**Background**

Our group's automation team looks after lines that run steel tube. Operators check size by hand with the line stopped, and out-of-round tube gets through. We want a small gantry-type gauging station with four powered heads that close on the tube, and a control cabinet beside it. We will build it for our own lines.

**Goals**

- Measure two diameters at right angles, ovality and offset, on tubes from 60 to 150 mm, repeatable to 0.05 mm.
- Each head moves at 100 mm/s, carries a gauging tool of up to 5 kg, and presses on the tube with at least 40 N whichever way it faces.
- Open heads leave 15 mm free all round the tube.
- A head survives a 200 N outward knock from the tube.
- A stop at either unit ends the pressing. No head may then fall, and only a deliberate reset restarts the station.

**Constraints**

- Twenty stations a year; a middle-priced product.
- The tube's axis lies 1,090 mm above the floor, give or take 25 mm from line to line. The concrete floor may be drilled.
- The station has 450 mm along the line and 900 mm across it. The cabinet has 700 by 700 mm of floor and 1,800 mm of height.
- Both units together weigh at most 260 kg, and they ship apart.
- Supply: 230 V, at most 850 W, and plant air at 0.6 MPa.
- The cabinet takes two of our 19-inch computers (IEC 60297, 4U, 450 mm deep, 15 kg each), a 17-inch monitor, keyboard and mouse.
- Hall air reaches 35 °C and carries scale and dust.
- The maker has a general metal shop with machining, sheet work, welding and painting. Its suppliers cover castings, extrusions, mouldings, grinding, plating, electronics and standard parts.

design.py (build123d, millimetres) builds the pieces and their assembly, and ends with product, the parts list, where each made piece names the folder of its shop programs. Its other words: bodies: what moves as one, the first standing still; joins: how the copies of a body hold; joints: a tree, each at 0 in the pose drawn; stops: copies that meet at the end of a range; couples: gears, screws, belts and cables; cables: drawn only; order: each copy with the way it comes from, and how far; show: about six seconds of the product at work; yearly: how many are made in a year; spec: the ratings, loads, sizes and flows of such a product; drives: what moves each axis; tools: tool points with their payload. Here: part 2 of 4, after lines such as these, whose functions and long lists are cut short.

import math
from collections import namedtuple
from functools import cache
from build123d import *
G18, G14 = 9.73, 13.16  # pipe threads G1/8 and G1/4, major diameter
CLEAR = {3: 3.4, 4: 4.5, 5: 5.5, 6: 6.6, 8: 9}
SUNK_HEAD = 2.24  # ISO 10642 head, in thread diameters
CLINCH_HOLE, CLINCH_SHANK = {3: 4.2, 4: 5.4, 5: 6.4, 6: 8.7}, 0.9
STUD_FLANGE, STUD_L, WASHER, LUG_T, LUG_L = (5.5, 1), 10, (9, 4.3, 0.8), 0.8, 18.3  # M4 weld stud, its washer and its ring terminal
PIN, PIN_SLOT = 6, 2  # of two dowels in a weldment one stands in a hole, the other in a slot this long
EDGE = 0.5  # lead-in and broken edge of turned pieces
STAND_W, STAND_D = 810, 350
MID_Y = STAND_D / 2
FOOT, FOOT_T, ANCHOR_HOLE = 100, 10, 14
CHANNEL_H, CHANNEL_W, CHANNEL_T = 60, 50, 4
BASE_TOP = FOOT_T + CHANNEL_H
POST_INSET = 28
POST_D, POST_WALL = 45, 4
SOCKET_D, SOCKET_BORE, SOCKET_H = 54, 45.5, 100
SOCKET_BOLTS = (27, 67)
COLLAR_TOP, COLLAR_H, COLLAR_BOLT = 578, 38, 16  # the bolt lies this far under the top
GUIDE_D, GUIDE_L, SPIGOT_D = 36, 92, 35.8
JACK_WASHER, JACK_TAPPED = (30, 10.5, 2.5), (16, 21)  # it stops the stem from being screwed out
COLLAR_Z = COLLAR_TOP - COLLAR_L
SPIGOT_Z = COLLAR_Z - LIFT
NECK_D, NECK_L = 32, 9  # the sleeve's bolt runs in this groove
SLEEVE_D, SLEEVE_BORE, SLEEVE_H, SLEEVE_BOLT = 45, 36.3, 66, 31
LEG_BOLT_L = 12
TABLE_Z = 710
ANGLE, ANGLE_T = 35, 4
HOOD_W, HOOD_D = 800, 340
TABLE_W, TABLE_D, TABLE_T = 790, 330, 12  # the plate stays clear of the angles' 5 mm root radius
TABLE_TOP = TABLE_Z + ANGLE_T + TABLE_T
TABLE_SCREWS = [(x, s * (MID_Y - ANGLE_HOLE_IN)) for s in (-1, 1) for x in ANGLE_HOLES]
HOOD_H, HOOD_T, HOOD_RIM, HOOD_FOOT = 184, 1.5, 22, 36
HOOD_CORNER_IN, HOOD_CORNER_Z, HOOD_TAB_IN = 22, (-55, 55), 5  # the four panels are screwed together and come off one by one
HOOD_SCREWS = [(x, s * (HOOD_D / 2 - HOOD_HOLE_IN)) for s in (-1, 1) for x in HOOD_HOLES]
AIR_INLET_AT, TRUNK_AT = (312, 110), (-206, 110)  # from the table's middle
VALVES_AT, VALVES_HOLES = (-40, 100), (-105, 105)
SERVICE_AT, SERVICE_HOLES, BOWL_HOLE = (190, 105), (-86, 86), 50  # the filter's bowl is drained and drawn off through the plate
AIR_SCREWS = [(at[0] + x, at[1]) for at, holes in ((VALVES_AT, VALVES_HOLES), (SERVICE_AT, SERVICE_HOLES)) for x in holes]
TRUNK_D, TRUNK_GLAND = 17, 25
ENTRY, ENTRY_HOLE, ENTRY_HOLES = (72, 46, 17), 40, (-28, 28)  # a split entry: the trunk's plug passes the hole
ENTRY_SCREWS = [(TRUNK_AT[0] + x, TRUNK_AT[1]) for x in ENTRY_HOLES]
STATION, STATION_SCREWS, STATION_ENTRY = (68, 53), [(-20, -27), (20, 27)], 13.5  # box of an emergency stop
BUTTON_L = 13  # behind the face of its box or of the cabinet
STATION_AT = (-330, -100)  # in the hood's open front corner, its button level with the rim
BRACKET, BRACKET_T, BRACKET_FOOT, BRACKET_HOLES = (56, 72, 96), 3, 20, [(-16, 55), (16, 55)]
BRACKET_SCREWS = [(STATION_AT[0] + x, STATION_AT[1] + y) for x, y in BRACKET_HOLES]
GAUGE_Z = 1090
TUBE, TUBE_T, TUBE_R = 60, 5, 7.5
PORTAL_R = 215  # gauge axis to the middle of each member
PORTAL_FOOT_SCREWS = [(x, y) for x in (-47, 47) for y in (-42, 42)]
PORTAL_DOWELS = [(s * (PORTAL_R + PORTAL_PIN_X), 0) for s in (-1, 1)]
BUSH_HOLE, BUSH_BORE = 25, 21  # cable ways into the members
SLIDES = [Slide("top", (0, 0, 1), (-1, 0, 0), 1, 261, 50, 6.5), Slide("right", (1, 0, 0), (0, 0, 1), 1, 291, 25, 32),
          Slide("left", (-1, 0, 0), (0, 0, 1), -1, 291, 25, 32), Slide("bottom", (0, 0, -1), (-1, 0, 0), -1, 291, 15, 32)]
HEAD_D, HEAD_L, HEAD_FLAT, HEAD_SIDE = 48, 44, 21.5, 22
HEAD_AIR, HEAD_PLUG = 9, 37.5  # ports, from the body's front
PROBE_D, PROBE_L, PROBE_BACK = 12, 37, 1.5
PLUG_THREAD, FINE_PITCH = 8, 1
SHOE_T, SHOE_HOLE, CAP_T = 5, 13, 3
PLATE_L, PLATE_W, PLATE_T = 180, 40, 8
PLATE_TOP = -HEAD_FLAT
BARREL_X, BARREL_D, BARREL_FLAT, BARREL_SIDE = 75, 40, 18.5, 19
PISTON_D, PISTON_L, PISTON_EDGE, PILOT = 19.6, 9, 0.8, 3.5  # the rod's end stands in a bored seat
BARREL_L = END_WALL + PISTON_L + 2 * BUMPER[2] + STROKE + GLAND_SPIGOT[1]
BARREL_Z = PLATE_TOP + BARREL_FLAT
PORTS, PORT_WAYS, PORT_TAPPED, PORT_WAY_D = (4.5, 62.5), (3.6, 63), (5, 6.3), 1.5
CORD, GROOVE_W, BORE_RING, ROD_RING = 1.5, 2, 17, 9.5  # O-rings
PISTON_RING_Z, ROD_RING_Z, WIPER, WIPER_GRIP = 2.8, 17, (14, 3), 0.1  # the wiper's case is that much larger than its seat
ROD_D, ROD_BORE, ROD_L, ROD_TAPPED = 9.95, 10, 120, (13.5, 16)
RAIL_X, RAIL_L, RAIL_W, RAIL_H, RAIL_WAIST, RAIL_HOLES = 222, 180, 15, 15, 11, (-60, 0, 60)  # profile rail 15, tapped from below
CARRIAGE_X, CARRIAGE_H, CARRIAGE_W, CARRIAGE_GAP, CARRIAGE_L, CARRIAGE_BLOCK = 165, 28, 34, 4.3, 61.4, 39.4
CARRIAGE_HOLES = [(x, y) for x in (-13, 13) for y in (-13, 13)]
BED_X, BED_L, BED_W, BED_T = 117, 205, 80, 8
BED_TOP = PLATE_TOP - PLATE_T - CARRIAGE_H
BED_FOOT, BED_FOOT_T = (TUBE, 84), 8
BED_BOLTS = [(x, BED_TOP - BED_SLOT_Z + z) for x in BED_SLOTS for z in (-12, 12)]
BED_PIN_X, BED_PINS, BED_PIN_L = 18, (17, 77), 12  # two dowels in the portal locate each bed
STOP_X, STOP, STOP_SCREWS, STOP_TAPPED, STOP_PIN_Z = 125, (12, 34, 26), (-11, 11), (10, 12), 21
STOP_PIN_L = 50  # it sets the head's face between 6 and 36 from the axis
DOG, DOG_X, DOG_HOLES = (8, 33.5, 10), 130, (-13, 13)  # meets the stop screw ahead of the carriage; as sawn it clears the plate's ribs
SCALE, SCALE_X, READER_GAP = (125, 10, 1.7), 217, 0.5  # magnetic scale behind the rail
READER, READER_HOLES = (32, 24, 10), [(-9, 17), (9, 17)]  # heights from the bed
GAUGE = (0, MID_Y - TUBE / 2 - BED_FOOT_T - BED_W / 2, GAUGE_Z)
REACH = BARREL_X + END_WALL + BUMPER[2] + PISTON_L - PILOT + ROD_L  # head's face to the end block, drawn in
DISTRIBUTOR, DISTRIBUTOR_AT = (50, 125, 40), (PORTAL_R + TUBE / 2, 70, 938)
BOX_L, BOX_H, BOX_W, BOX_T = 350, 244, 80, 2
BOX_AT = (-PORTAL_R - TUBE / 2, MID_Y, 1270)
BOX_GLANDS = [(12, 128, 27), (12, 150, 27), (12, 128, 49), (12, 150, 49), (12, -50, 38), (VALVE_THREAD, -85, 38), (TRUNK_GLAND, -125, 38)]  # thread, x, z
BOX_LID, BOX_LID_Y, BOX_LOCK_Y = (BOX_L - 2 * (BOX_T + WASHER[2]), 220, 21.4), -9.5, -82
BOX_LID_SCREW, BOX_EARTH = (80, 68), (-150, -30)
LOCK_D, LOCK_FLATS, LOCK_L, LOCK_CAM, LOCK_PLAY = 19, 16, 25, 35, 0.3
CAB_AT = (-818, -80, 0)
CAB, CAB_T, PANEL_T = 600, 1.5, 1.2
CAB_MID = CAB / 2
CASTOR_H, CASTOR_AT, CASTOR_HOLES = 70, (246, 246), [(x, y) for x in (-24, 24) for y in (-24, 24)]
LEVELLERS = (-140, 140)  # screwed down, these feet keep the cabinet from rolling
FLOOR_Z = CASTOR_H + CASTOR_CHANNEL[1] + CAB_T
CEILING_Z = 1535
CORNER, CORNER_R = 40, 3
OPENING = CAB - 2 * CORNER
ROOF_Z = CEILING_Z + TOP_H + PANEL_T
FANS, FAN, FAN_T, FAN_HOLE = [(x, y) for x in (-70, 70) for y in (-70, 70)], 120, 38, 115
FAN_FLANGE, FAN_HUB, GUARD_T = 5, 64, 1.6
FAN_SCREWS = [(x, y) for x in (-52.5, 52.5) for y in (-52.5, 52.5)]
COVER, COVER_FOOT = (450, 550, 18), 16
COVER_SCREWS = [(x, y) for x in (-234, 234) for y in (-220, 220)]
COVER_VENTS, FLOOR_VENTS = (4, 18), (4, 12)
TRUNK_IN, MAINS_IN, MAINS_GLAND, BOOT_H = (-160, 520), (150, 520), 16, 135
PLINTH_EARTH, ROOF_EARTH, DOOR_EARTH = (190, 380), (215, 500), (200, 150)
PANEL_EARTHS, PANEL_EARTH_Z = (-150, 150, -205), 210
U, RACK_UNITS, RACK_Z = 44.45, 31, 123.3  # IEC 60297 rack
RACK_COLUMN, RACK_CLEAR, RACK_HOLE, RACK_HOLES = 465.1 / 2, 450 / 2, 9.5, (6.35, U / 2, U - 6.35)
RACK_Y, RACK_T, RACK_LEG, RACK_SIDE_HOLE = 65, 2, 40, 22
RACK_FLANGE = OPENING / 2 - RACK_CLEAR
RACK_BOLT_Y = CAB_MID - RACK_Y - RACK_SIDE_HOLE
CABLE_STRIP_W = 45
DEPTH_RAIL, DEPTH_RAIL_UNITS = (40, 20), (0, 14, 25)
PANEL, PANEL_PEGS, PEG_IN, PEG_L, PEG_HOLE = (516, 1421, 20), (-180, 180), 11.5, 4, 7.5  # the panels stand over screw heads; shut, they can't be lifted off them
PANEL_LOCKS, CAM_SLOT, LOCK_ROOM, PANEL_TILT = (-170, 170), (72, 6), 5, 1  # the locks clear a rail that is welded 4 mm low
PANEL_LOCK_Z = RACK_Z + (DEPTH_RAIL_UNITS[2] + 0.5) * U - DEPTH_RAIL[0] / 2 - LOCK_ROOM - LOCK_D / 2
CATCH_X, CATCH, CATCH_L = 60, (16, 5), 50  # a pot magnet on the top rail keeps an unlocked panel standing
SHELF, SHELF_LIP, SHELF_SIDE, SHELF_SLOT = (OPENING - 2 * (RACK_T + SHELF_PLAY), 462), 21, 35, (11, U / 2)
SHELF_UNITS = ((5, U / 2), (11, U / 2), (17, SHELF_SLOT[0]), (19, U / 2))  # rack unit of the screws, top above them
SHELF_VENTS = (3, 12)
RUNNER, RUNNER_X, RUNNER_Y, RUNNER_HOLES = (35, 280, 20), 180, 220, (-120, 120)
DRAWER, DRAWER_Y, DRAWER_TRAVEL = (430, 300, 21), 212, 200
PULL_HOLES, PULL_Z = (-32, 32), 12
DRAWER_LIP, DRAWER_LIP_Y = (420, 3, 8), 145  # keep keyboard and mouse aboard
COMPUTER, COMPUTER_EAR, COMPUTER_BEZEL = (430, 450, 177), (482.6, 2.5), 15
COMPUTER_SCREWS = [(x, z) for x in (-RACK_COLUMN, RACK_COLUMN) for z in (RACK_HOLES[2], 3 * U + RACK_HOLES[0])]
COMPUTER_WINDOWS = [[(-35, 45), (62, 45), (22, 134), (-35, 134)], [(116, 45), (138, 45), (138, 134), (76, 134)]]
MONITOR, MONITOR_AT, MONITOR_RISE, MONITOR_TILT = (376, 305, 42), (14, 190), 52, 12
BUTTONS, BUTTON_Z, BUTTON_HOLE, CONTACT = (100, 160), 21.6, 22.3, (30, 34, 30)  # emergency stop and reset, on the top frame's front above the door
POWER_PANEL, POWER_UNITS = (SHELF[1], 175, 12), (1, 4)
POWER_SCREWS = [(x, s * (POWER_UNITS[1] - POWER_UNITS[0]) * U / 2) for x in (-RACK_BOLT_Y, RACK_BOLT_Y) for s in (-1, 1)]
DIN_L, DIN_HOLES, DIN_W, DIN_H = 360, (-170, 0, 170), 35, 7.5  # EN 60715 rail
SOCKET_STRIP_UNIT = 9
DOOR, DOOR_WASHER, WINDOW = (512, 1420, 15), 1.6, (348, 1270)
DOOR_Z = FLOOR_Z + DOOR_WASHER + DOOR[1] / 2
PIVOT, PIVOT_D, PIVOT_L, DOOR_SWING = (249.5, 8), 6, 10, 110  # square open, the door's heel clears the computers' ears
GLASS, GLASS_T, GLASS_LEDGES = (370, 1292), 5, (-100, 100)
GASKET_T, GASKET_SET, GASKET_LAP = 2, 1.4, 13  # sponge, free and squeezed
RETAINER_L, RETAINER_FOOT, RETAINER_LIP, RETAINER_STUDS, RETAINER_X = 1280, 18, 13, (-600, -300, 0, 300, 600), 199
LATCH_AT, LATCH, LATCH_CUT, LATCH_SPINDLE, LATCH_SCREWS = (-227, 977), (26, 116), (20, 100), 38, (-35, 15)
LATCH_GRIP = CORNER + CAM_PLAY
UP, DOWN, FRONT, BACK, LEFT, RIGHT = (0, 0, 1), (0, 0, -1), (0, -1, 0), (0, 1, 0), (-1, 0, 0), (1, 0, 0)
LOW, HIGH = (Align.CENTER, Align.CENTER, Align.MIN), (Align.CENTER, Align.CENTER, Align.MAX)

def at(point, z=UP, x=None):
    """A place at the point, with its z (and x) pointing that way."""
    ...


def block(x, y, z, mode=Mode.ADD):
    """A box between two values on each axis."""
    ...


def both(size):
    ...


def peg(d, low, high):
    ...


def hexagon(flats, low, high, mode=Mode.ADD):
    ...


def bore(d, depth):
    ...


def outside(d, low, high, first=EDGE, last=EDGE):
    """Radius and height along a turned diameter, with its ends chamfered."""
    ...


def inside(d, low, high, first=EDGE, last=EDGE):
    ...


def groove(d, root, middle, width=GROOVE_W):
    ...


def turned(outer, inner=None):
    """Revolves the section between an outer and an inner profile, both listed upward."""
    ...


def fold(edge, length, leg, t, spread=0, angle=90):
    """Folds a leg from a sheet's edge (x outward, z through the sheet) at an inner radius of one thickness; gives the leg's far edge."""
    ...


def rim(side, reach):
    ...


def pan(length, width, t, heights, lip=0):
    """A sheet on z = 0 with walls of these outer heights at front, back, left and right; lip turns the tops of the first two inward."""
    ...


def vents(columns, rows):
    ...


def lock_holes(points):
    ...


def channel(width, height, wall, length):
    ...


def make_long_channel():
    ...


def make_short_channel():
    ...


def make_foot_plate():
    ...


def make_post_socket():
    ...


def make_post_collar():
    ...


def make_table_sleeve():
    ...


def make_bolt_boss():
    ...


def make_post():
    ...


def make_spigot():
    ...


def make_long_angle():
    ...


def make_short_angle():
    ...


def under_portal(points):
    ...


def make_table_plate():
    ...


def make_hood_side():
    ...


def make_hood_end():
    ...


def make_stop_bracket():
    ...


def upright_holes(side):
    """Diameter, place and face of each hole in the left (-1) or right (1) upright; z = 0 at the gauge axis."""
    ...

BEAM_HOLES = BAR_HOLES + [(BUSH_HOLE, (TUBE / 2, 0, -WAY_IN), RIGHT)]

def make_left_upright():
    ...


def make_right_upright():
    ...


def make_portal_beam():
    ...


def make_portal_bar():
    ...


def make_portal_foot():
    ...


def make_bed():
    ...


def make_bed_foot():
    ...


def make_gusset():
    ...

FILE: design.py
def make_vent_cover():
    (width, depth, height), t = COVER, PANEL_T
    with BuildPart() as part:
        pan(width, depth, t, (height, height, 0, 0))
        for side in (LEFT, RIGHT):
            wall = fold(rim(side, width / 2 - 2 * t), depth - 4 * t, height - 4 * t, t)
            fold(wall, depth - 4 * t, COVER_FOOT - t, t, angle=-90)
        vents(*COVER_VENTS)
        with Locations(*[(x, y, height) for x, y in COVER_SCREWS]):
            bore(CLEAR[4], t)
    return part.part


def make_cabinet_panel():
    with BuildPart() as part:
        pan(*PANEL[:2], PANEL_T, [PANEL[2]] * 4)
        lock_holes([(x, PANEL_LOCK_Z - FLOOR_Z - PANEL[1] / 2) for x in PANEL_LOCKS])
        with Locations(*[at((x, -PANEL[1] / 2, PEG_IN), FRONT) for x in PANEL_PEGS]):
            bore(PEG_HOLE, PANEL_T)
    return part.part


# ---------------------------------------------------------------- rack
def rack_holes(x, heights):
    with BuildSketch() as column:
        with Locations(*[(x, (unit - RACK_UNITS / 2) * U + h) for unit in range(RACK_UNITS) for h in heights]):
            Rectangle(RACK_HOLE, RACK_HOLE)
    return column.sketch


def make_rack_upright():
    t, length = RACK_T, RACK_UNITS * U
    with BuildPart() as part:  # x = 0 at the outer face of its side leg
        block((-RACK_FLANGE, -2 * t), both(length), (0, t))
        fold(rim(RIGHT, -2 * t), length, RACK_LEG - 2 * t, t)
        extrude(rack_holes(RACK_COLUMN - OPENING / 2, RACK_HOLES), t, mode=Mode.SUBTRACT)
        extrude(at((0, 0, 0), LEFT, UP) * rack_holes(RACK_SIDE_HOLE, [U / 2]), t, mode=Mode.SUBTRACT)
    return part.part


def make_cable_strip():
    with BuildPart() as part:
        Box(CABLE_STRIP_W, RACK_UNITS * U, RACK_T, align=LOW)
        extrude(rack_holes(0, RACK_HOLES), RACK_T, mode=Mode.SUBTRACT)
    return part.part


def runner_holes(middle):
    return [(s * RUNNER_X, RUNNER_Y + y - middle) for s in (-1, 1) for y in RUNNER_HOLES]


def make_shelf():
    with BuildPart() as part:
        pan(*SHELF, CAB_T, (SHELF_LIP, SHELF_LIP, SHELF_SIDE, SHELF_SIDE))
        vents(*SHELF_VENTS)
        with Locations(*[(x, y, CAB_T) for x, y in runner_holes(CAB_MID)]):
            bore(CLEAR[4], CAB_T)
        with BuildSketch(Plane.YZ):
            with Locations(*[(y, sum(SHELF_SLOT) / 2) for y in (-RACK_BOLT_Y, RACK_BOLT_Y)]):
                SlotCenterToCenter(SHELF_SLOT[1] - SHELF_SLOT[0], CLEAR[6], rotation=90)
        extrude(amount=SHELF[0] / 2, both=True, mode=Mode.SUBTRACT)
    return part.part


def make_drawer():
    with BuildPart() as part:
        pan(*DRAWER[:2], CAB_T, (DRAWER[2], 0, DRAWER[2], DRAWER[2]))
        with Locations(*[(x, y, CAB_T) for x, y in runner_holes(DRAWER_Y)]):
            bore(CLEAR[4], CAB_T)
        with Locations(*[at((x, -DRAWER[1] / 2, PULL_Z), FRONT) for x in PULL_HOLES]):
            bore(CLEAR[4], CAB_T)
    return part.part


def make_drawer_lip():
    with BuildPart() as part:
        Box(*DRAWER_LIP, align=LOW)
    return part.part


def make_power_panel():
    (length, width, leg), t = POWER_PANEL, CAB_T
    with BuildPart() as part:
        Box(length, width - 4 * t, t, align=LOW)
        for side in (FRONT, BACK):
            fold(rim(side, width / 2 - 2 * t), length, leg - 2 * t, t)
        for d, points in ((CLEAR[6], POWER_SCREWS), (CLINCH_HOLE[4], [(x, 0) for x in DIN_HOLES])):
            with Locations(*[(x, y, t) for x, y in points]):
                bore(d, t)
    return part.part


# ---------------------------------------------------------------- door
def make_door():
    with BuildPart() as part:  # seen from inside: x runs to the left
        pan(*DOOR[:2], PANEL_T, [DOOR[2]] * 4)
        with BuildSketch():
            RectangleRounded(*WINDOW, 2)
            with Locations((-LATCH_AT[0], LATCH_AT[1] - DOOR_Z)):
                Rectangle(LATCH_CUT[0] + 0.4, LATCH_CUT[1] + 0.4)
        extrude(amount=PANEL_T, mode=Mode.SUBTRACT)
        with Locations(*[at((-PIVOT[0], s * DOOR[1] / 2, PIVOT[1]), (0, s, 0)) for s in (-1, 1)]):
            bore(PIVOT_D + 0.3, PANEL_T)
    return part.part


def make_glass_retainer():
    t, rise = PANEL_T, GLASS_T + 2 * GASKET_SET
    with BuildPart() as part:  # x = 0 at its studs
        block(both(RETAINER_FOOT), both(RETAINER_L), (0, t))
        web = fold(rim(LEFT, RETAINER_FOOT / 2), RETAINER_L, rise - 3 * t, t)
        fold(web, RETAINER_L, RETAINER_LIP - t, t, angle=-90)
        with Locations(*[(0, y, t) for y in RETAINER_STUDS]):
            bore(6, t)
    return part.part


# ---------------------------------------------------------------- bought: screws, nuts and seals
def shank(d, length):
    turned(outside(d, -length, 0, min(0.12 * d, 0.6), 0))


def socket_screw(d, length):
    across, key = {3: (5.5, 2.5), 4: (7, 3), 5: (8.5, 4), 6: (10, 5), 8: (13, 6), 10: (16, 8)}[d]
    with BuildPart() as part:
        shank(d, length)
        turned(outside(across, 0, d, 0, d / 10))
        hexagon(key, 0.45 * d, d, Mode.SUBTRACT)
    return part.part


def button_screw(d, length):
    across, high, key = {4: (7.6, 2.2, 2.5), 5: (9.5, 2.75, 3), 6: (10.5, 3.3, 4)}[d]
    with BuildPart() as part:
        shank(d, length)
        turned([(across / 2, 0), (across / 2, 0.15 * high), (0.45 * across, 0.4 * high), (0.62 * key, high)])
        hexagon(key, 0.4 * high, high, Mode.SUBTRACT)
    return part.part


def pan_screw(d, length):
    across, high = {3: (5.6, 2.4), 4: (8, 3.1)}[d]
    with BuildPart() as part:
        shank(d, length)
        turned([(across / 2, 0), (across / 2, 0.45 * high), (0.3 * across, high)])
        for turn in (0, 90):
            with Locations(Location((0, 0, high), (0, 0, turn))):
                Box(across / 2, d / 5, high, mode=Mode.SUBTRACT)
    return part.part


def sunk_screw(d, length):
    head = SUNK_HEAD * d / 2
    with BuildPart() as part:
        turned(outside(d, -length, d / 2 - head, d / 10, 0) + [(head, 0)])
        hexagon({3: 2, 5: 3}[d], -0.4 * d, 0, Mode.SUBTRACT)
    return part.part


def leg_bolt(length):
    with BuildPart() as part:
        shank(8, length)
        hexagon(13, 0, 5.3)
    return part.part


def flange_bolt(d, length):
    flange, flats, high = {5: (11.8, 8, 5.4), 6: (14.2, 10, 6.6)}[d]
    with BuildPart() as part:
        shank(d, length)
        turned([(flange / 2, 0), (flange / 2, 1), (flats / 2, 2)])
        hexagon(flats, 0, high)
    return part.part


def shoulder_screw(length):
    with BuildPart() as part:  # ISO 7379: the shoulder's end lies on z = 0
        shank(5, 9.5)
        peg(PIVOT_D, 0, length)
        peg(10, length, length + 4.5)
        hexagon(3, length + 2, length + 4.5, Mode.SUBTRACT)
    return part.part


def make_stop_pin():
    with BuildPart() as part:
        shank(5, STOP_PIN_L)
        hexagon(8, 0, 3.5)
    return part.part


def nut(d, flats, high):
    with BuildPart() as part:
        hexagon(flats, 0, high)
        Hole(d / 2)
    return part.part


def lock_nut(d):
    flats, metal, high = {4: (7, 3.2, 5), 5: (8, 4.7, 6.2)}[d]
    with BuildPart() as part:
        hexagon(flats, 0, metal)
        turned(outside(0.94 * flats, metal, high, 0))
        Hole(d / 2)
    return part.part


def make_flange_nut():
    with BuildPart() as part:
        turned([(5, 0), (5, 0.8), (3.5, 1.5)])
        hexagon(7, 0, 4.6)
        Hole(2)
    return part.part


def ring(outer, inner, high):
    with BuildPart() as part:
        peg(outer, 0, high)
        Hole(inner / 2)
    return part.part


def clinch_nut(d, locking=False):
    with BuildPart() as part:
        peg(CLINCH_HOLE[d], -CLINCH_SHANK, 0)
        peg({4: 7.9, 5: 8.7, 6: 11}[d], 0, 4 if d == 6 or locking else 2)
        Hole(d / 2)
    return part.part


def make_cage_nut():
    with BuildPart() as part:
        Box(12, 12, 5, align=LOW)
        Box(RACK_HOLE - 0.3, RACK_HOLE - 0.3, RACK_T - 0.4, align=HIGH)
        Hole(3)
    return part.part


def make_weld_stud():
    with BuildPart() as part:
        peg(STUD_FLANGE[0], 0, STUD_FLANGE[1])
        turned(outside(4, STUD_FLANGE[1], STUD_L, 0))
    return part.part


def make_earth_lug():
    with BuildPart() as part:  # its wire leaves along x
        peg(8.5, 0, LUG_T)
        block((0, 8.5), both(3.4), (0, LUG_T))
        Hole(WASHER[1] / 2)
        with Locations(at((0, 0, 2), RIGHT)):
            peg(4.9, 7.8, LUG_L)
    return part.part


def dowel(d, length):
    with BuildPart() as part:
        turned(outside(d, 0, length, d / 10, d / 10))
    return part.part


def o_ring(inner):
    with BuildPart() as part:
        Torus((inner + CORD) / 2, CORD / 2)
    return part.part


def make_wiper():
    d, high = WIPER[0] + WIPER_GRIP, WIPER[1]
    with BuildPart() as part:  # its lip stands out of the gland
        turned([(d / 2, 0), (d / 2, high), (ROD_D / 2 + 1, high), (ROD_D / 2 + 0.4, high + 1)], [(ROD_D / 2 + 0.6, 0), (ROD_D / 2 + 0.6, high - 1), (ROD_D / 2 - 0.1, high + 1)])
    return part.part


# ---------------------------------------------------------------- bought: guides, air parts and sensors
def rail_section(length, play=0):
    w, waist, h = RAIL_W / 2 + play, RAIL_WAIST / 2 + play, RAIL_H
    half = [(w, 0), (w, 0.45 * h), (waist, 0.58 * h), (waist, 0.68 * h), (w, 0.8 * h), (w, h + play)]
    with BuildSketch(Plane.YZ) as section:
        Polygon(*half, *[(-y, z) for y, z in half[::-1]], align=None)
    extrude(section.sketch, length / 2, both=True, mode=Mode.SUBTRACT if play else Mode.ADD)


def make_rail():
    with BuildPart() as part:
        rail_section(RAIL_L)
        with Locations(*[at((x, 0, 0), DOWN) for x in RAIL_HOLES]):
            bore(5, 8)
    return part.part


def make_carriage():
    with BuildPart() as part:
        block(both(CARRIAGE_BLOCK), both(CARRIAGE_W), (CARRIAGE_GAP + 1, CARRIAGE_H))
        rail_section(CARRIAGE_L, 0.05)
        with Locations(*[(x, y, CARRIAGE_H) for x, y in CARRIAGE_HOLES]):
            bore(4, 5)
    return part.part


def make_carriage_ends():
    with BuildPart() as part:  # ball returns and wipers, with the bottom seals between them
        block(both(CARRIAGE_L), both(CARRIAGE_W - 1), (CARRIAGE_GAP, CARRIAGE_H - 1))
        block(both(CARRIAGE_BLOCK), both(CARRIAGE_W), (CARRIAGE_GAP + 1, CARRIAGE_H), Mode.SUBTRACT)
        rail_section(CARRIAGE_L, 0.15)
    return part.part


def push_in(thread, thread_l, flats, tube, high=19):
    with BuildPart() as part:
        shank(thread, thread_l)
        hexagon(flats, 0, 5)
        turned(outside(tube + 5.8, 5, high - 2.5, 0) + outside(tube + 2, high - 2.5, high - 1.4, 0, 0) + outside(tube + 4, high - 1.4, high, 0, 0.3))
        with Locations((0, 0, high)):
            bore(tube + 0.2, high - 3)
            bore(thread / 2, high + thread_l)
    return part.part


THROTTLE_AXIS, THROTTLE_REACH = 10, 17


def make_throttle():
    with BuildPart() as part:  # its tube leaves along x
        shank(5, 3.5)
        peg(9, 0, 15)
        hexagon(7, 15, 18)
        peg(5, 18, 23)
        with Locations(at((0, 0, THROTTLE_AXIS), RIGHT)):
            peg(8.5, 0, THROTTLE_REACH)
        with Locations(at((THROTTLE_REACH, 0, THROTTLE_AXIS), RIGHT)):
            bore(4.2, THROTTLE_REACH + 1)
        with Locations((0, 0, THROTTLE_AXIS)):
            bore(2.5, THROTTLE_AXIS + 3.5)
    return part.part


ELBOW_AXIS, ELBOW_REACH = 13, 21


def make_head_elbow():
    with BuildPart() as part:  # its tube leaves along x
        shank(5, 4)
        hexagon(8, 0, 4)
        peg(12, 4, ELBOW_AXIS + 6.5)
        with Locations(at((0, 0, ELBOW_AXIS), RIGHT)):
            peg(11.5, 0, ELBOW_REACH - 2.5)
            peg(10, 0, ELBOW_REACH)
        with Locations(at((ELBOW_REACH, 0, ELBOW_AXIS), RIGHT)):
            bore(6.2, ELBOW_REACH + 1)
        with Locations((0, 0, ELBOW_AXIS)):
            bore(2.5, ELBOW_AXIS + 4)
    return part.part


def make_scale():
    with BuildPart() as part:
        Box(*SCALE, align=LOW)
    return part.part


READER_Y = SCALE[2] + READER_GAP


def make_reader():
    length, high, thick = READER
    with BuildPart() as part:  # y = 0 on the bed
        block(both(length), (READER_Y, READER_Y + high), (0, thick))
        with Locations(*[(x, y, thick) for x, y in READER_HOLES]):
            bore(CLEAR[3], thick)
    return part.part


def make_probe():
    with BuildPart() as part:
        turned(outside(PROBE_D - 1.5, 0, 5, EDGE, 0) + outside(PROBE_D, 5, PROBE_L, 0))
    return part.part


PLUG_L = 28


def make_probe_plug():
    with BuildPart() as part:
        shank(PLUG_THREAD, 8)
        hexagon(11, 0, 3)
        turned(outside(10, 3, 13) + [(4.5, 20), (3.3, PLUG_L)])
    return part.part


def make_air_inlet():
    with BuildPart() as part:
        shank(G14, 5.5)
        hexagon(17, 0, 8)
        turned(outside(18, 8, 40, EDGE, 1.5))
        Hole(3)
    return part.part


VALVE_PORTS, VALVE_FRONT, VALVE_PORT_Z, VALVE_INPUT_Z = [-70 + 20 * k for k in range(8)], -38, 14, 30
VALVE_FEED, VALVE_PURGE, VALVE_TOP = 88, 68, 50


def make_valve_terminal():
    with BuildPart() as part:
        block(both(224), both(60), (0, 4))
        block(both(200), both(60), (4, 38))
        with Locations(*[(x, 0, 38) for x in (-76, -46, -16, 14, 44)]):  # four 5/2 valves and the purge valve
            Box(18, 60, 28, align=LOW)
        with Locations((VALVE_FEED, 0, 0), (VALVE_PURGE, 0, 0)):
            peg(14, 38, VALVE_TOP)
        with Locations(*[at((x, 0, z), FRONT) for z, xs in ((VALVE_PORT_Z, VALVE_PORTS), (VALVE_INPUT_Z, VALVE_PORTS[::2])) for x in xs]):
            peg(10, 30, -VALVE_FRONT)
        with Locations(*[(x, 0, 4) for x in VALVES_HOLES]):
            bore(CLEAR[5], 4)
    return part.part


SERVICE_Z, SERVICE_END = 100, 72


def make_service_unit():
    with BuildPart() as part:
        block(both(188), both(44), (0, 4))
        block(both(BOWL_HOLE), (-22, 18), (0, 4), Mode.SUBTRACT)
        block(both(110), (18, 22), (4, SERVICE_Z + 20))
        block(both(120), (-20, 18), (SERVICE_Z - 20, SERVICE_Z + 20))
        peg(34, 16, SERVICE_Z - 20)  # filter bowl
        peg(8, 2, 16)  # drain
        peg(30, SERVICE_Z + 20, SERVICE_Z + 55)  # regulator knob
        with Locations((42, 0, 0)):
            peg(26, SERVICE_Z + 20, SERVICE_Z + 36)  # lockable shut-off
        block((-56, -28), (-14, 14), (SERVICE_Z + 20, SERVICE_Z + 58))  # soft-start and dump valve, pressure switch
        with Locations(at((0, 0, SERVICE_Z), FRONT)):
            peg(12, 20, 41)
        with Locations((0, -35, 0)):
            peg(27, SERVICE_Z + 4, SERVICE_Z + 24)  # gauge on an elbow, read from above
        with Locations(at((0, 0, SERVICE_Z), RIGHT)):
            peg(14, -SERVICE_END, SERVICE_END)
        with Locations(*[(x, 0, 4) for x in SERVICE_HOLES]):
            bore(CLEAR[5], 4)
    return part.part


# ---------------------------------------------------------------- bought: glands, connectors, locks and buttons
GLANDS = {12: (15, 21, 5.2), 16: (19, 23, 8.2), 25: (29, 30, TRUNK_D + 0.2)}  # spanner, height, bore


def gland_dome(thread):
    flats, high, hole = GLANDS[thread]
    return [(flats / 2 - 0.2, high - 7), (flats / 2 - 1, high - 2.5), (hole / 2 + 1.5, high)]


def cable_gland(thread):
    flats, high, hole = GLANDS[thread]
    with BuildPart() as part:
        shank(thread, 8)
        hexagon(flats, 0, 4)
        peg(thread, 4, 7)
        hexagon(flats, 7, high - 7)
        turned(gland_dome(thread))
        Hole(hole / 2)
    return part.part


def gland_nut(thread):
    return nut(thread, {12: 15, 16: 22, 20: 24, 25: 32}[thread], 4)


COUPLING_Z, CORD_END, CABLE_PLUG_L = (8, 18), 30, 62


def panel_socket(thread, coupling):
    with BuildPart() as part:
        shank(thread, 8)
        hexagon(coupling + 2, 0, 4)
        peg(coupling, 4, COUPLING_Z[1])
    return part.part


def cable_plug(coupling, cord):
    low, high = COUPLING_Z
    with BuildPart() as part:  # drawn screwed on its socket
        turned(outside(coupling + 4, low, 24) + outside(coupling - 2, 24, CABLE_PLUG_L, 0, 2))
        hexagon(coupling - 1, CABLE_PLUG_L - 14, CABLE_PLUG_L - 4)
        with Locations(at((0, 0, low), DOWN)):
            bore(coupling, high - low)
        with Locations((0, 0, CABLE_PLUG_L)):
            bore(cord + 0.2, CABLE_PLUG_L - CORD_END)
    return part.part


def make_trunk_entry():
    with BuildPart() as part:
        with BuildSketch():
            RectangleRounded(*ENTRY[:2], 6)
            Circle(TRUNK_D / 2 + 0.1, mode=Mode.SUBTRACT)
            with Locations(*[(x, 0) for x in ENTRY_HOLES]):
                Circle(CLEAR[5] / 2, mode=Mode.SUBTRACT)
        extrude(amount=ENTRY[2])
    return part.part


def make_cable_bush():
    with BuildPart() as part:
        peg(BUSH_HOLE + 4, 0, 1.5)
        turned([(BUSH_HOLE / 2 - 0.3, -TUBE_T - 2.5), (BUSH_HOLE / 2 + 0.4, -TUBE_T - 0.1), (BUSH_HOLE / 2 - 0.1, -TUBE_T - 0.1), (BUSH_HOLE / 2 - 0.1, 0)])
        Hole(BUSH_BORE / 2)
    return part.part


def make_lock_barrel():
    with BuildPart() as part:
        peg(LOCK_D, -LOCK_L, 0)
        Box(LOCK_FLATS, LOCK_D, LOCK_L, align=HIGH, mode=Mode.INTERSECT)
        turned(outside(23, 0, 2.5, 0, 1))
        block(both(2.2), both(7.7), (-14, 2.5), Mode.SUBTRACT)  # keyway
        with Locations(at((0, 0, -LOCK_L), DOWN)):
            bore(5, 8)
    return part.part


def make_lock_cam():
    with BuildPart() as part:  # with its screw
        with BuildSketch(Plane.XY.offset(-LOCK_L)):
            SlotCenterPoint((0, LOCK_CAM / 2 - 4), (0, 0), 16)
        extrude(amount=-2)
        peg(5, -LOCK_L, 6 - LOCK_L)
        hexagon(8, -LOCK_L - 5.5, -LOCK_L - 2)
    return part.part


def make_panel_catch():
    d, high = CATCH
    with BuildPart() as part:  # its pole lies on z = 0
        shank(4, CATCH_L)
        peg(d, -high, 0)
    return part.part


def make_key():
    with BuildPart() as part:
        block(both(2), both(7.5), (-13.5, 8))
        with Locations(at((0, 0, 18), RIGHT)):
            Cylinder(11, 2)
        with Locations(at((1, 0, 23.5), RIGHT)):
            bore(5, 2)
    return part.part


def make_key_ring():
    with BuildPart() as part:
        Torus(12, 1)
    return part.part


BUTTON_SHANK = [(10, -BUTTON_L)] + groove(20, 18.8, 2.25 - BUTTON_L, 1.5) + [(11, 3 - BUTTON_L), (11, 0)]  # behind the thread a groove holds the contact block


def make_stop_button():
    with BuildPart() as part:
        turned(BUTTON_SHANK)
        turned(outside(29.5, 0, 11, 0, 1) + [(10, 11), (10, 20)] + outside(40, 20, 39, 2, 7))
    return part.part


def make_reset_button():
    with BuildPart() as part:
        turned(BUTTON_SHANK)
        turned(outside(29.5, 0, 11, 0, 1))
        with Locations((0, 0, 11)):
            bore(23, 1.5)
    return part.part


def make_button_contact():
    with BuildPart() as part:
        Box(*CONTACT, align=LOW)
        turned([(13, -2.8), (13, 0)], [(10.1, -2.8), (9.6, -1.6), (10.1, -1.6), (10.1, 0)])  # the bead in this collar snaps into the button's groove
    return part.part


def control_box(length, buttons):
    width, high = STATION
    with BuildPart() as part:  # the contact blocks in its wiring room are left out
        with BuildSketch():
            RectangleRounded(width, length, 5)
        extrude(amount=high)
        fillet(part.edges().group_by(Axis.Z)[-1], 2)
        block(both(30), both(length - 20), (3, high - 15), Mode.SUBTRACT)
        with Locations(*[(0, y, high) for y in buttons]):
            bore(22, 15)
        with Locations(*[at((x, y, 0), DOWN) for x, y in STATION_SCREWS]):
            bore(4, 9)
        with Locations(at((0, length / 2, STATION_ENTRY), BACK)):
            bore(12, 10)
    return part.part


# ---------------------------------------------------------------- bought: cabinet fittings
CASTOR_AXLE = (23, 0, 25 - CASTOR_H)


def make_castor_fork():
    with BuildPart() as part:
        Box(60, 60, 2, align=HIGH)
        peg(40, -12, -2)
        with BuildSketch(Plane.XZ):
            Polygon((-16, -12), (16, -46), (23, -53), (30, -46), (20, -12), align=None)
        extrude(amount=14.5, both=True)
        block((-20, 40), both(25), (-60, -14), Mode.SUBTRACT)
        with Locations(at(CASTOR_AXLE, BACK)):
            Cylinder(3, 34)
        with Locations(*CASTOR_HOLES):
            bore(6.2, 2)
    return part.part


def make_castor_wheel():
    with BuildPart() as part:
        turned(outside(50, -10, 10, 2, 2), inside(6.1, -10, 10, 0, 0))
    return part.part


def make_levelling_foot():
    with BuildPart() as part:
        turned([(19, 0), (19, 3), (20, 3), (20, 6.6), (8, 15), (3.5, 15), (3.5, 19)])
        hexagon(10, 19, 24)
        turned(outside(8, 24, 84, 0))
    return part.part


def make_fan_frame():
    with BuildPart() as part:  # it blows toward +z
        with BuildSketch(Plane.XY, Plane.XY.offset(FAN_FLANGE - FAN_T)):
            RectangleRounded(FAN, FAN, 6)
        extrude(amount=-FAN_FLANGE)
        peg(FAN - 0.4, -FAN_T, 0)
        bore(FAN_HOLE, FAN_T)
        peg(FAN_HUB, -FAN_FLANGE, 0)
        with PolarLocations(45, 3):
            Box(27, 5, FAN_FLANGE, align=HIGH)
        with Locations(*FAN_SCREWS):
            bore(4.3, FAN_T)
    return part.part


def make_fan_rotor():
    with BuildPart() as part:
        peg(FAN_HUB - 1, 0.5 - FAN_T, -FAN_FLANGE)
        with PolarLocations(42, 5), Locations(Location((0, 0, -21), (40, 0, 0))):
            Box(27, 30, 1.5)
    return part.part


def make_fan_guard():
    with BuildPart() as part:
        with BuildSketch():
            for radius in range(58, 12, -9):
                Circle(radius + GUARD_T / 2)
                Circle(radius - GUARD_T / 2, mode=Mode.SUBTRACT)
            Circle(5)
            for turn in (45, -45):
                Rectangle(2 * math.hypot(*FAN_SCREWS[0]), 2 * GUARD_T, rotation=turn)
            with Locations(*FAN_SCREWS):
                Circle(4)
                Circle(CLEAR[4] / 2, mode=Mode.SUBTRACT)
        extrude(amount=-GUARD_T)
    return part.part


def make_computer():
    (w, depth, h), (ears, ear_t) = COMPUTER, COMPUTER_EAR
    face = Plane.XZ.offset(COMPUTER_BEZEL)
    with BuildPart() as part:  # y = 0 on the rack's flange
        block(both(w), (-COMPUTER_BEZEL, depth - COMPUTER_BEZEL), (0, h))
        block(both(ears), (-ear_t, 0), (0, h))
        for s in (-1, 1):  # handles
            block((s * 216, s * 224), (-38, -ear_t), (24, h - 24))
            block((s * 216, s * 224), (-30, -ear_t), (34, h - 34), Mode.SUBTRACT)
        with BuildSketch(face):
            with Locations((-141, 88.5)), GridLocations(8, 51, 12, 2):  # air intake
                Rectangle(3.5, 38)
            for corners in COMPUTER_WINDOWS:
                Polygon(*corners, align=None)
        extrude(amount=-3, mode=Mode.SUBTRACT)
        with BuildSketch(face):  # seam round the drive flap
            with Locations((62, 94)):
                Rectangle(252, 124)
                Rectangle(250, 122, mode=Mode.SUBTRACT)
        extrude(amount=-1, mode=Mode.SUBTRACT)
        with Locations(*[at((x, -ear_t, z), FRONT) for x, z in COMPUTER_SCREWS]):
            bore(7, ear_t)
        with Locations(*[(-190 + 20 * k, depth - COMPUTER_BEZEL, 95) for k in range(7)]):  # card slots
            Box(13, 4, 100, mode=Mode.SUBTRACT)
    return part.part


def make_computer_window(k):
    with BuildPart() as part:
        with BuildSketch(Plane.XZ.offset(COMPUTER_BEZEL - 3)):
            Polygon(*COMPUTER_WINDOWS[k], align=None)
        extrude(amount=2.5)
    return part.part


def make_computer_lock():
    with BuildPart() as part:
        turned(outside(18, 0, 5, 0, 1))
        block(both(2), both(9), (2, 5), Mode.SUBTRACT)
    return part.part


MONITOR_PLACE = Pos(0, 0, MONITOR_RISE) * Rot(90 - MONITOR_TILT, 0, 0)


def make_monitor():
    w, h, t = MONITOR
    with BuildPart() as part:
        with BuildSketch():
            with Locations((0, 50)):
                RectangleRounded(230, 170, 40)
        extrude(amount=10)
        block(both(90), (45, 80), (10, 160))
        with BuildSketch(Plane(MONITOR_PLACE)):
            RectangleRounded(w, h, 8, align=(Align.CENTER, Align.MIN))
        extrude(amount=-t)
        with Locations(MONITOR_PLACE):
            block(both(w - 38), (19, h - 16), (-3, 0), Mode.SUBTRACT)
    return part.part


def make_keyboard():
    with BuildPart() as part:
        with BuildSketch():
            RectangleRounded(300, 130, 6)
        extrude(amount=9)
        with Locations((0, 0, 9)), GridLocations(19, 19, 15, 6):
            Box(16, 16, 5, align=LOW)
    return part.part


def make_mouse():
    with BuildPart() as part:
        with BuildSketch():
            SlotOverall(110, 58, rotation=90)
        extrude(amount=32)
        fillet(part.faces().sort_by(Axis.Z)[-1].edges(), 22)
    return part.part


def make_network_switch():
    with BuildPart() as part:
        Box(28, 90, 52, align=LOW)
        with Locations(*[(0, -45, z) for z in (12, 27, 42)]):
            Box(12, 16, 9, mode=Mode.SUBTRACT)
    return part.part


def make_runner():
    w, length, h = RUNNER
    with BuildPart() as part:
        Box(w, length, h - 4, align=LOW)
        block(both(w - 12), both(length), (8, h - 8), Mode.SUBTRACT)
        block(both(w - 18), both(length), (8, h), Mode.SUBTRACT)
        with Locations(*[at((0, y, 0), DOWN) for y in RUNNER_HOLES]):
            bore(4, 8)
    return part.part


def make_runner_slider():
    w, length, h = RUNNER
    with BuildPart() as part:
        block(both(w - 12.2), both(length), (8.05, h - 8.05))
        block(both(w - 18.4), both(length), (8.05, h))
        with Locations(*[(0, y, h) for y in RUNNER_HOLES]):
            bore(4, 8)
    return part.part


def make_drawer_pull():
    with BuildPart() as part:
        with Locations(*[(x, 0) for x in PULL_HOLES]):
            peg(8, 0, 18)
        with Locations(at((0, 0, 18), RIGHT)):
            Cylinder(4.5, PULL_HOLES[1] - PULL_HOLES[0] + 12)
        with Locations(*[at((x, 0, 0), DOWN) for x in PULL_HOLES]):
            bore(4, 9)
    return part.part


def make_din_rail():
    with BuildPart() as part:
        channel(DIN_W - 8, DIN_H, 1, DIN_L)
        for s in (-1, 1):
            block(both(DIN_L), (s * (DIN_W / 2 - 5), s * DIN_W / 2), (DIN_H - 1, DIN_H))
        with Locations(*[(x, 0, 1) for x in DIN_HOLES]):
            bore(CLEAR[4], 1)
    return part.part


def din_module(width, length, high):
    with BuildPart() as part:
        block(both(width), both(length), (DIN_H - 4, high - 18))
        block(both(width), both(min(45, length - 16)), (high - 18, high))
        block(both(width), both(DIN_W - 3), (0, DIN_H), Mode.SUBTRACT)
        block(both(width), both(DIN_W), (DIN_H - 1, DIN_H), Mode.SUBTRACT)
    return part.part


def make_socket_strip():
    with BuildPart() as part:
        block(both(COMPUTER_EAR[0]), both(44), (0, 2))
        block(both(440), both(44), (2, 42))
        with Locations(*[at((x, 22, 22), BACK) for x in range(-150, 151, 60)]):
            bore(37, 17)
        with Locations((-RACK_COLUMN, 0, 2), (RACK_COLUMN, 0, 2)):
            bore(7, 2)
    return part.part


def make_mains_plug():
    with BuildPart() as part:
        turned([(5, -25), (8, 0), (18, 12), (18, 36)])
        with Locations((-9.5, 0), (9.5, 0)):
            peg(4.8, 36, 55)
    return part.part


def make_trunk_boot():
    with BuildPart() as part:
        flats, high, hole = GLANDS[TRUNK_GLAND]  # bonded over the dome of the gland
        turned([(flats / 2 + 1.5, high - 7), (flats / 2 + 1.5, high), (10.5, 45), (10.5, 62), (12, 87), (21, 120), (21, BOOT_H)],
               gland_dome(TRUNK_GLAND) + [(hole / 2, high), (hole / 2, BOOT_H)])
    return part.part


def make_glass():
    with BuildPart() as part:
        block(both(GLASS[0]), both(GLASS[1]), (GASKET_T, GASKET_T + GLASS_T))
    return part.part


def make_glass_gasket():
    with BuildPart() as part:
        with BuildSketch():
            Rectangle(*[v + 2 * GASKET_T for v in GLASS])
            Rectangle(*[v - 2 * GASKET_LAP for v in GLASS], mode=Mode.SUBTRACT)
        extrude(amount=GLASS_T + 2 * GASKET_T)
        block(both(GLASS[0]), both(GLASS[1]), (GASKET_T, GASKET_T + GLASS_T), Mode.SUBTRACT)
    return part.part


def make_latch_housing():
    with BuildPart() as part:  # z = 0 on the door's face
        with BuildSketch():
            RectangleRounded(*LATCH, 3)
        extrude(amount=4)
        Box(*LATCH_CUT, 12, align=HIGH)
        with Locations((0, LATCH_SPINDLE)):
            peg(16, 2 - LATCH_GRIP, -12)
            Hole(4.05)
        with Locations((0, -46, 0)):
            peg(13, 4, 6)  # key cylinder
        with Locations(*[at((0, y, -12), DOWN) for y in LATCH_SCREWS]):
            bore(4, 9)
    return part.part


def make_latch_handle():
    with BuildPart() as part:
        with BuildSketch(Plane.XY.offset(4)):
            SlotCenterPoint((0, -33), (0, 0), 17)
        extrude(amount=9)
        fillet(part.faces().sort_by(Axis.Z)[-1].edges(), 3)
        peg(8, -LATCH_GRIP, 4)
        with Locations(at((0, 0, -LATCH_GRIP), DOWN)):
            bore(5, 9)
    return part.part


def make_latch_cam():
    with BuildPart() as part:  # with its screw
        with BuildSketch(Plane.XY.offset(-LATCH_GRIP)):
            SlotCenterPoint((-18, 0), (0, 0), 18)
        extrude(amount=-3)
        peg(5, -LATCH_GRIP, 7 - LATCH_GRIP)
        hexagon(8, -LATCH_GRIP - 6.5, -LATCH_GRIP - 3)
    return part.part


def make_latch_clamp():
    with BuildPart() as part:
        block(both(LATCH_CUT[0] + 5), (LATCH_SCREWS[0] - 8, LATCH_SCREWS[1] + 8), (-14, -PANEL_T))
        block(both(LATCH_CUT[0] + 1), both(LATCH_CUT[1]), (-12.2, 0), Mode.SUBTRACT)
        with Locations(*[(0, y, -12) for y in LATCH_SCREWS]):
            bore(CLEAR[4], 2)
    return part.part


# ---------------------------------------------------------------- frames that the copies stand in
LEGS = [Pos(s * (STAND_W / 2 - POST_INSET), y) * Rot(0, 0, 90 + 90 * s) for s in (-1, 1) for y in (POST_INSET, STAND_D - POST_INSET)]
TABLE = Pos(0, MID_Y, TABLE_TOP)

HOOD_CORNERS = [TABLE * at((s * HOOD_W / 2, y, HOOD_H / 2 + z), (s, 0, 0)) for s in (-1, 1) for y in both(HOOD_D - 2 * HOOD_CORNER_IN) for z in HOOD_CORNER_Z]
UPRIGHTS = [Pos(s * PORTAL_R, MID_Y, GAUGE_Z) for s in (-1, 1)]
BEAM, BAR = [at((0, MID_Y, GAUGE_Z + s * PORTAL_R), RIGHT, DOWN) for s in (1, -1)]
AXIAL = Rot(0, 90, 0)


def head_face(slide):
    return slide.block - REACH - slide.extended


BEDS = [at(GAUGE, s.up, s.out) for s in SLIDES]
SEATS = [bed * Pos(0, 0, BED_TOP) for bed in BEDS]
BLOCKS = [seat * Pos(s.block, 0, 0) for seat, s in zip(SEATS, SLIDES)]
RODS = [bed * Pos(s.block - ROD_L, 0, BARREL_Z) * AXIAL for bed, s in zip(BEDS, SLIDES)]
PISTONS = [rod * Pos(0, 0, PILOT - PISTON_L) for rod in RODS]
MOVING = [bed * Pos(head_face(s), 0, 0) for bed, s in zip(BEDS, SLIDES)]
PLATES = [m * Pos(0, 0, PLATE_TOP) for m in MOVING]
CARRIAGES = [m * Pos(CARRIAGE_X, 0, BED_TOP) for m in MOVING]
HEADS = [m * Pos(SHOE_T, 0, 0) * AXIAL for m in MOVING]
SHOES = [h * at((0, 0, 0), DOWN, BACK) for h in HEADS]
CAPS = [h * Pos(0, 0, HEAD_L) for h in HEADS]
BARRELS = [m * Pos(BARREL_X, 0, BARREL_Z) * AXIAL for m in MOVING]
NOSES = [b * Pos(0, 0, BARREL_L) for b in BARRELS]
HEAD_FITTINGS, HEAD_PLUGS = [[h * at((0, -HEAD_SIDE, z), FRONT, RIGHT) for h in HEADS] for z in (HEAD_AIR, HEAD_PLUG)]  # the elbows lead their tubes aside, clear of the work
THROTTLE_TILT = 35
THROTTLES = [b * Pos(0, 0, z) * Rot(0, 90 - THROTTLE_TILT, 0) * at((0, s.rear * BARREL_SIDE, 0), (0, s.rear, 0), RIGHT) for b, s in zip(BARRELS, SLIDES) for z in PORTS]
BED_FEET = [seat * at((PORTAL_R, s.rear * BED_W / 2, 0), (0, s.rear, 0), (-s.rear, 0, 0)) for seat, s in zip(SEATS, SLIDES)]
HOLDERS = [carriage * at((0, s.rear * PLATE_W / 2, 0), (0, s.rear, 0), (-s.rear, 0, 0)) for carriage, s in zip(CARRIAGES, SLIDES)]
STOP_PINS = [seat * at((s.stop + DOG_X - DOG[0] / 2 - STOP_PIN_L, 0, STOP_PIN_Z), LEFT) for seat, s in zip(SEATS, SLIDES)]
SPREADER = Pos(DISTRIBUTOR_AT)
BOX = at(BOX_AT, LEFT, FRONT)
BOX_FLOOR = [BOX * at((x, -BOX_H / 2, z), FRONT) for _, x, z in BOX_GLANDS]
BOX_LOCK = BOX * Pos(0, BOX_LOCK_Y, BOX_W) * Rot(0, 0, 180)
STOP_ENTRY, VALVE_ENTRY, TRUNK_ENTRY = BOX_FLOOR[4:]
LID_PIVOTS = [BOX * at((s * BOX_L / 2, *BOX_LID_SCREW), (s, 0, 0)) for s in (-1, 1)]
STAND_STOP = TABLE * Pos(*STATION_AT, BRACKET[2])
CABINET = Pos(CAB_AT)
MIDDLE = CABINET * Pos(0, CAB_MID, 0)
WALLS = [MIDDLE * at(Vector(out) * CAB_MID, out, along) for out, along in ((LEFT, FRONT), (RIGHT, BACK), (BACK, LEFT))]  # y up, z outward
LOCKS = [wall * Pos(x, PANEL_LOCK_Z, 0) for wall in WALLS for x in PANEL_LOCKS] + [BOX_LOCK]
PEGS = [wall * at((x, FLOOR_Z, -PEG_IN), BACK) for wall in WALLS for x in PANEL_PEGS]
CASTORS = [MIDDLE * Pos(s * CASTOR_AT[0], y, CASTOR_H) * Rot(0, 0, 90 - 90 * s) for s in (-1, 1) for y in both(2 * CASTOR_AT[1])]
FEET = [MIDDLE * Pos(x, y) for x in both(2 * CASTOR_AT[0]) for y in LEVELLERS]
BOSSES = [leg * at((SOCKET_D / 2, 0, BASE_TOP + z), RIGHT) for leg in LEGS for z in SOCKET_BOLTS]
BOSSES += [leg * at((SLEEVE_D / 2, 0, TABLE_Z - SLEEVE_H + SLEEVE_BOLT), RIGHT) for leg in LEGS]
FAN_SEATS = [MIDDLE * Pos(x, y, ROOF_Z - PANEL_T) for x, y in FANS]
FLOOR_GLANDS = [CABINET * Pos(*xy, FLOOR_Z) for xy in (TRUNK_IN, MAINS_IN)]
RACK_MID = RACK_Z + RACK_UNITS * U / 2
OVER = at((0, 0, 0), DOWN, LEFT)  # turns a pan's open side down


def unit_z(unit):
    return RACK_Z + (unit + 0.5) * U


SHELF_TOPS = [unit_z(unit) + above for unit, above in SHELF_UNITS]
UPRIGHT_BOLTS = [wall * Pos(x, unit_z(u), -CORNER) for wall in WALLS[:2] for x in both(2 * RACK_BOLT_Y) for u in DEPTH_RAIL_UNITS]
UPRIGHT_BOLTS += [WALLS[0] * Pos(0, unit_z(u), -CORNER) for u in DEPTH_RAIL_UNITS]
SHELF_BOLTS = [wall * at((x, unit_z(u), -CORNER - RACK_T), DOWN) for wall in WALLS[:2] for x in both(2 * RACK_BOLT_Y) for u, _ in SHELF_UNITS]
CATCHES = [wall * Pos(CATCH_X, unit_z(DEPTH_RAIL_UNITS[2]), CAB_T - CORNER) for wall in WALLS]
POWER = WALLS[1] * Pos(0, unit_z(sum(POWER_UNITS) / 2), -CORNER - RACK_T) * OVER
POWER_BOLTS = [POWER * Pos(x, y) for x, y in POWER_SCREWS]
COMPUTERS = [CABINET * Pos(0, RACK_Y, top) for top in SHELF_TOPS[:2]]
EAR_BOLTS = [c * at((x, 0, z), FRONT, RIGHT) for c in COMPUTERS for x, z in COMPUTER_SCREWS]
SOCKETS = CABINET * at((0, CAB - RACK_Y, unit_z(SOCKET_STRIP_UNIT)), BACK, LEFT)
DIN = POWER * Pos(0, 0, CAB_T)
RUNNERS = [CABINET * Pos(x, RUNNER_Y, SHELF_TOPS[2]) for x in both(2 * RUNNER_X)]
DESK = CABINET * Pos(0, DRAWER_Y, SHELF_TOPS[2] + RUNNER[2] + CAB_T)
MONITOR_FOOT = CABINET * Pos(*MONITOR_AT, SHELF_TOPS[3])
CABINET_BUTTONS = [CABINET * at((x, 0, CEILING_Z + BUTTON_Z), FRONT, RIGHT) for x in BUTTONS]
STATION_GLAND = STAND_STOP * at((0, STATION[0] / 2, STATION_ENTRY), BACK)
LEAF = CABINET * at((0, 0, DOOR_Z), BACK, LEFT) * Pos(0, 0, PANEL_T)  # the door's inner face
STUDS = [LEAF * Pos(x, y) for x in both(2 * RETAINER_X) for y in RETAINER_STUDS]
EARTHS = [CABINET * at((*PLINTH_EARTH, FLOOR_Z), UP, BACK), LEAF * Pos(-DOOR_EARTH[0], DOOR_EARTH[1] - DOOR_Z),
          *[wall * at((x, PANEL_EARTH_Z, -PANEL_T), DOWN, FRONT) for wall, x in zip(WALLS, PANEL_EARTHS)],
          CABINET * at((*ROOF_EARTH, ROOF_Z - PANEL_T), DOWN, BACK), BOX * at((*BOX_EARTH, BOX_T), UP, FRONT)]
LUG_Z = STUD_FLANGE[1] + WASHER[2]
HINGES = [CABINET * at((*PIVOT, z), way) for z, way in ((FLOOR_Z, UP), (CEILING_Z, DOWN))]
LOCK = CABINET * at((LATCH_AT[0], 0, LATCH_AT[1]), FRONT, RIGHT)
SPINDLE = LOCK * Pos(0, LATCH_SPINDLE)
MAINS_PLUG = CABINET * at((MAINS_IN[0] - 150, CAB + 160, 18), LEFT)


def behind(place, depth):
    """The far side of a sheet of that thickness, facing the other way."""
    return place * at((0, 0, -depth), DOWN, RIGHT)


def copies(piece, *frames):
    """One copy for each combination of the frames: the first list outermost."""
    places = [Location()]
    for frame in frames:
        places = [p * q for p in places for q in (frame if isinstance(frame, list) else [frame])]
    return [place * piece for place in places]


def spots(points, z=0, way=UP):
    return [at((x, y, z), way) for x, y in points]


if __name__ == "__main__":
    assembly = Compound(children=[
        *copies(make_long_channel(), [at((0, MID_Y + s * (MID_Y - CHANNEL_W), BASE_TOP - CHANNEL_H / 2), (0, s, 0), RIGHT) for s in (-1, 1)]),  # Long channel
        *copies(make_short_channel(), [at((s * (STAND_W / 2 - CHANNEL_W), MID_Y, BASE_TOP - CHANNEL_H / 2), (s, 0, 0), BACK) for s in (-1, 1)]),  # Short channel
        *copies(make_foot_plate(), [Pos(x * (STAND_W - FOOT) / 2, MID_Y + y * (STAND_D - FOOT) / 2) * Rot(0, 0, turn) for x, y, turn in ((-1, -1, 0), (-1, 1, 270), (1, -1, 90), (1, 1, 180))]),  # Foot plate
        *copies(make_post_socket(), LEGS, Pos(0, 0, BASE_TOP)),  # Post socket
        *copies(make_bolt_boss(), BOSSES),  # Bolt boss
        *copies(make_post(), LEGS, Pos(0, 0, BASE_TOP)),  # Post
        *copies(make_post_collar(), LEGS, Pos(0, 0, COLLAR_Z)),  # Post collar
        *copies(leg_bolt(LEG_BOLT_L), LEGS, [at((POST_D / 2 + LEG_BOLT_L, 0, BASE_TOP + z), RIGHT) for z in SOCKET_BOLTS]),  # Socket bolt
        *copies(leg_bolt(LEG_BOLT_L), LEGS, at((SPIGOT_D / 2 + LEG_BOLT_L, 0, COLLAR_TOP - COLLAR_BOLT), RIGHT)),  # Collar bolt
        *copies(make_spigot(), LEGS, Pos(0, 0, SPIGOT_Z)),  # Spigot
        *copies(ring(*JACK_WASHER), LEGS, at((0, 0, SPIGOT_Z), DOWN)),  # Jack washer
        *copies(socket_screw(10, 16), LEGS, at((0, 0, SPIGOT_Z - JACK_WASHER[2]), DOWN)),  # Jack screw
        *copies(make_table_sleeve(), LEGS, Pos(0, 0, TABLE_Z - SLEEVE_H)),  # Table sleeve
        *copies(leg_bolt(LEG_BOLT_L), LEGS, at((NECK_D / 2 + LEG_BOLT_L, 0, TABLE_Z - SLEEVE_H + SLEEVE_BOLT), RIGHT)),  # Sleeve bolt
        *copies(make_long_angle(), [Pos(0, MID_Y + s * MID_Y, TABLE_Z) * Rot(0, 0, 90 + 90 * s) for s in (-1, 1)]),  # Long angle
        *copies(make_short_angle(), [Pos(s * STAND_W / 2, MID_Y, TABLE_Z) * Rot(0, 0, 90 * s) for s in (-1, 1)]),  # Short angle
        TABLE * Pos(0, 0, -TABLE_T) * make_table_plate(),  # Table plate-1
        *copies(socket_screw(6, 12), TABLE, spots(TABLE_SCREWS, -TABLE_T - ANGLE_T, DOWN)),  # Table screw
        *copies(make_hood_side(), TABLE, [at((0, s * HOOD_D / 2, HOOD_H / 2), (0, -s, 0), (s, 0, 0)) for s in (-1, 1)]),  # Hood side
        *copies(make_hood_end(), TABLE, [at((s * (HOOD_W / 2 - HOOD_T), 0, HOOD_H / 2), (-s, 0, 0), (0, -s, 0)) for s in (-1, 1)]),  # Hood end
        *copies(button_screw(5, 10), TABLE, spots(HOOD_SCREWS, HOOD_T)),  # Hood screw
        *copies(button_screw(4, 6), HOOD_CORNERS),  # Corner screw
        *copies(clinch_nut(4), [behind(place, 2 * HOOD_T) for place in HOOD_CORNERS]),  # Corner nut
        TABLE * at((*AIR_INLET_AT, -TABLE_T), DOWN) * make_air_inlet(),  # Air inlet-1
        *copies(push_in(G14, 6, 16, 8, 21), [TABLE * Pos(AIR_INLET_AT), SPREADER * at((DISTRIBUTOR[0] / 2, DISTRIBUTOR[1], 0), BACK)]),  # Feed fitting
        TABLE * Pos(SERVICE_AT) * make_service_unit(),  # Air service unit-1
        TABLE * Pos(VALVES_AT) * make_valve_terminal(),  # Valve terminal-1
        *copies(socket_screw(5, 12), TABLE, spots(AIR_SCREWS, 4)),  # Air unit screw
        TABLE * Pos(TRUNK_AT) * make_trunk_entry(),  # Trunk entry-1
        *copies(socket_screw(5, 25), TABLE, spots(ENTRY_SCREWS, ENTRY[2])),  # Entry screw
        STAND_STOP * OVER * make_stop_bracket(),  # Stop bracket-1
        *copies(socket_screw(5, 12), TABLE, spots(BRACKET_SCREWS, BRACKET_T)),  # Bracket screw
        STAND_STOP * control_box(STATION[0], [0]),  # Stop station-1
        *copies(make_stop_button(), [STAND_STOP * Pos(0, 0, STATION[1]), CABINET_BUTTONS[0]]),  # Stop button
        *copies(button_screw(4, 8), STAND_STOP, spots(STATION_SCREWS, -BRACKET_T, DOWN)),  # Station screw
        STATION_GLAND * cable_gland(12),  # Station gland-1

        *copies(make_portal_foot(), TABLE, spots(under_portal([(0, 0)]))),  # Portal foot
        *copies(dowel(PIN, 20), TABLE, spots(PORTAL_DOWELS, -TABLE_T + 1)),  # Portal dowel
        *copies(socket_screw(8, 20), TABLE, spots(under_portal(PORTAL_FOOT_SCREWS), -TABLE_T, DOWN)),  # Portal screw
        UPRIGHTS[0] * make_left_upright(),  # Left upright-1
        UPRIGHTS[1] * make_right_upright(),  # Right upright-1
        BEAM * make_portal_beam(),  # Portal beam-1
        BAR * make_portal_bar(),  # Portal bar-1
        *copies(make_cable_bush(), [frame * at(point, way) for frame, holes in zip([*UPRIGHTS, BEAM], (upright_holes(-1), upright_holes(1), BEAM_HOLES)) for d, point, way in holes if d == BUSH_HOLE]),  # Cable bush

        *copies(make_bed(), SEATS),  # Bed
        *copies(make_bed_foot(), BED_FEET),  # Bed foot
        *copies(dowel(PIN, BED_PIN_L), BED_FEET, spots([(BED_PIN_X, -y) for y in BED_PINS], BED_FOOT_T + TUBE_T, DOWN)),  # Bed dowel
        *copies(make_gusset(), [seat * at((PORTAL_R - s.rear * BED_FOOT_T / 2, s.rear * BED_W / 2, -BED_T), (s.rear, 0, 0), (0, -s.rear, 0)) for seat, s in zip(SEATS, SLIDES)]),  # Gusset
        *copies(flange_bolt(5, 16), [bed * at((PORTAL_R + x, s.rear * BED_W / 2, z), (0, -s.rear, 0)) for bed, s in zip(BEDS, SLIDES) for x, z in BED_BOLTS]),  # Bed bolt
        *copies(make_rail(), SEATS, Pos(RAIL_X, 0)),  # Rail
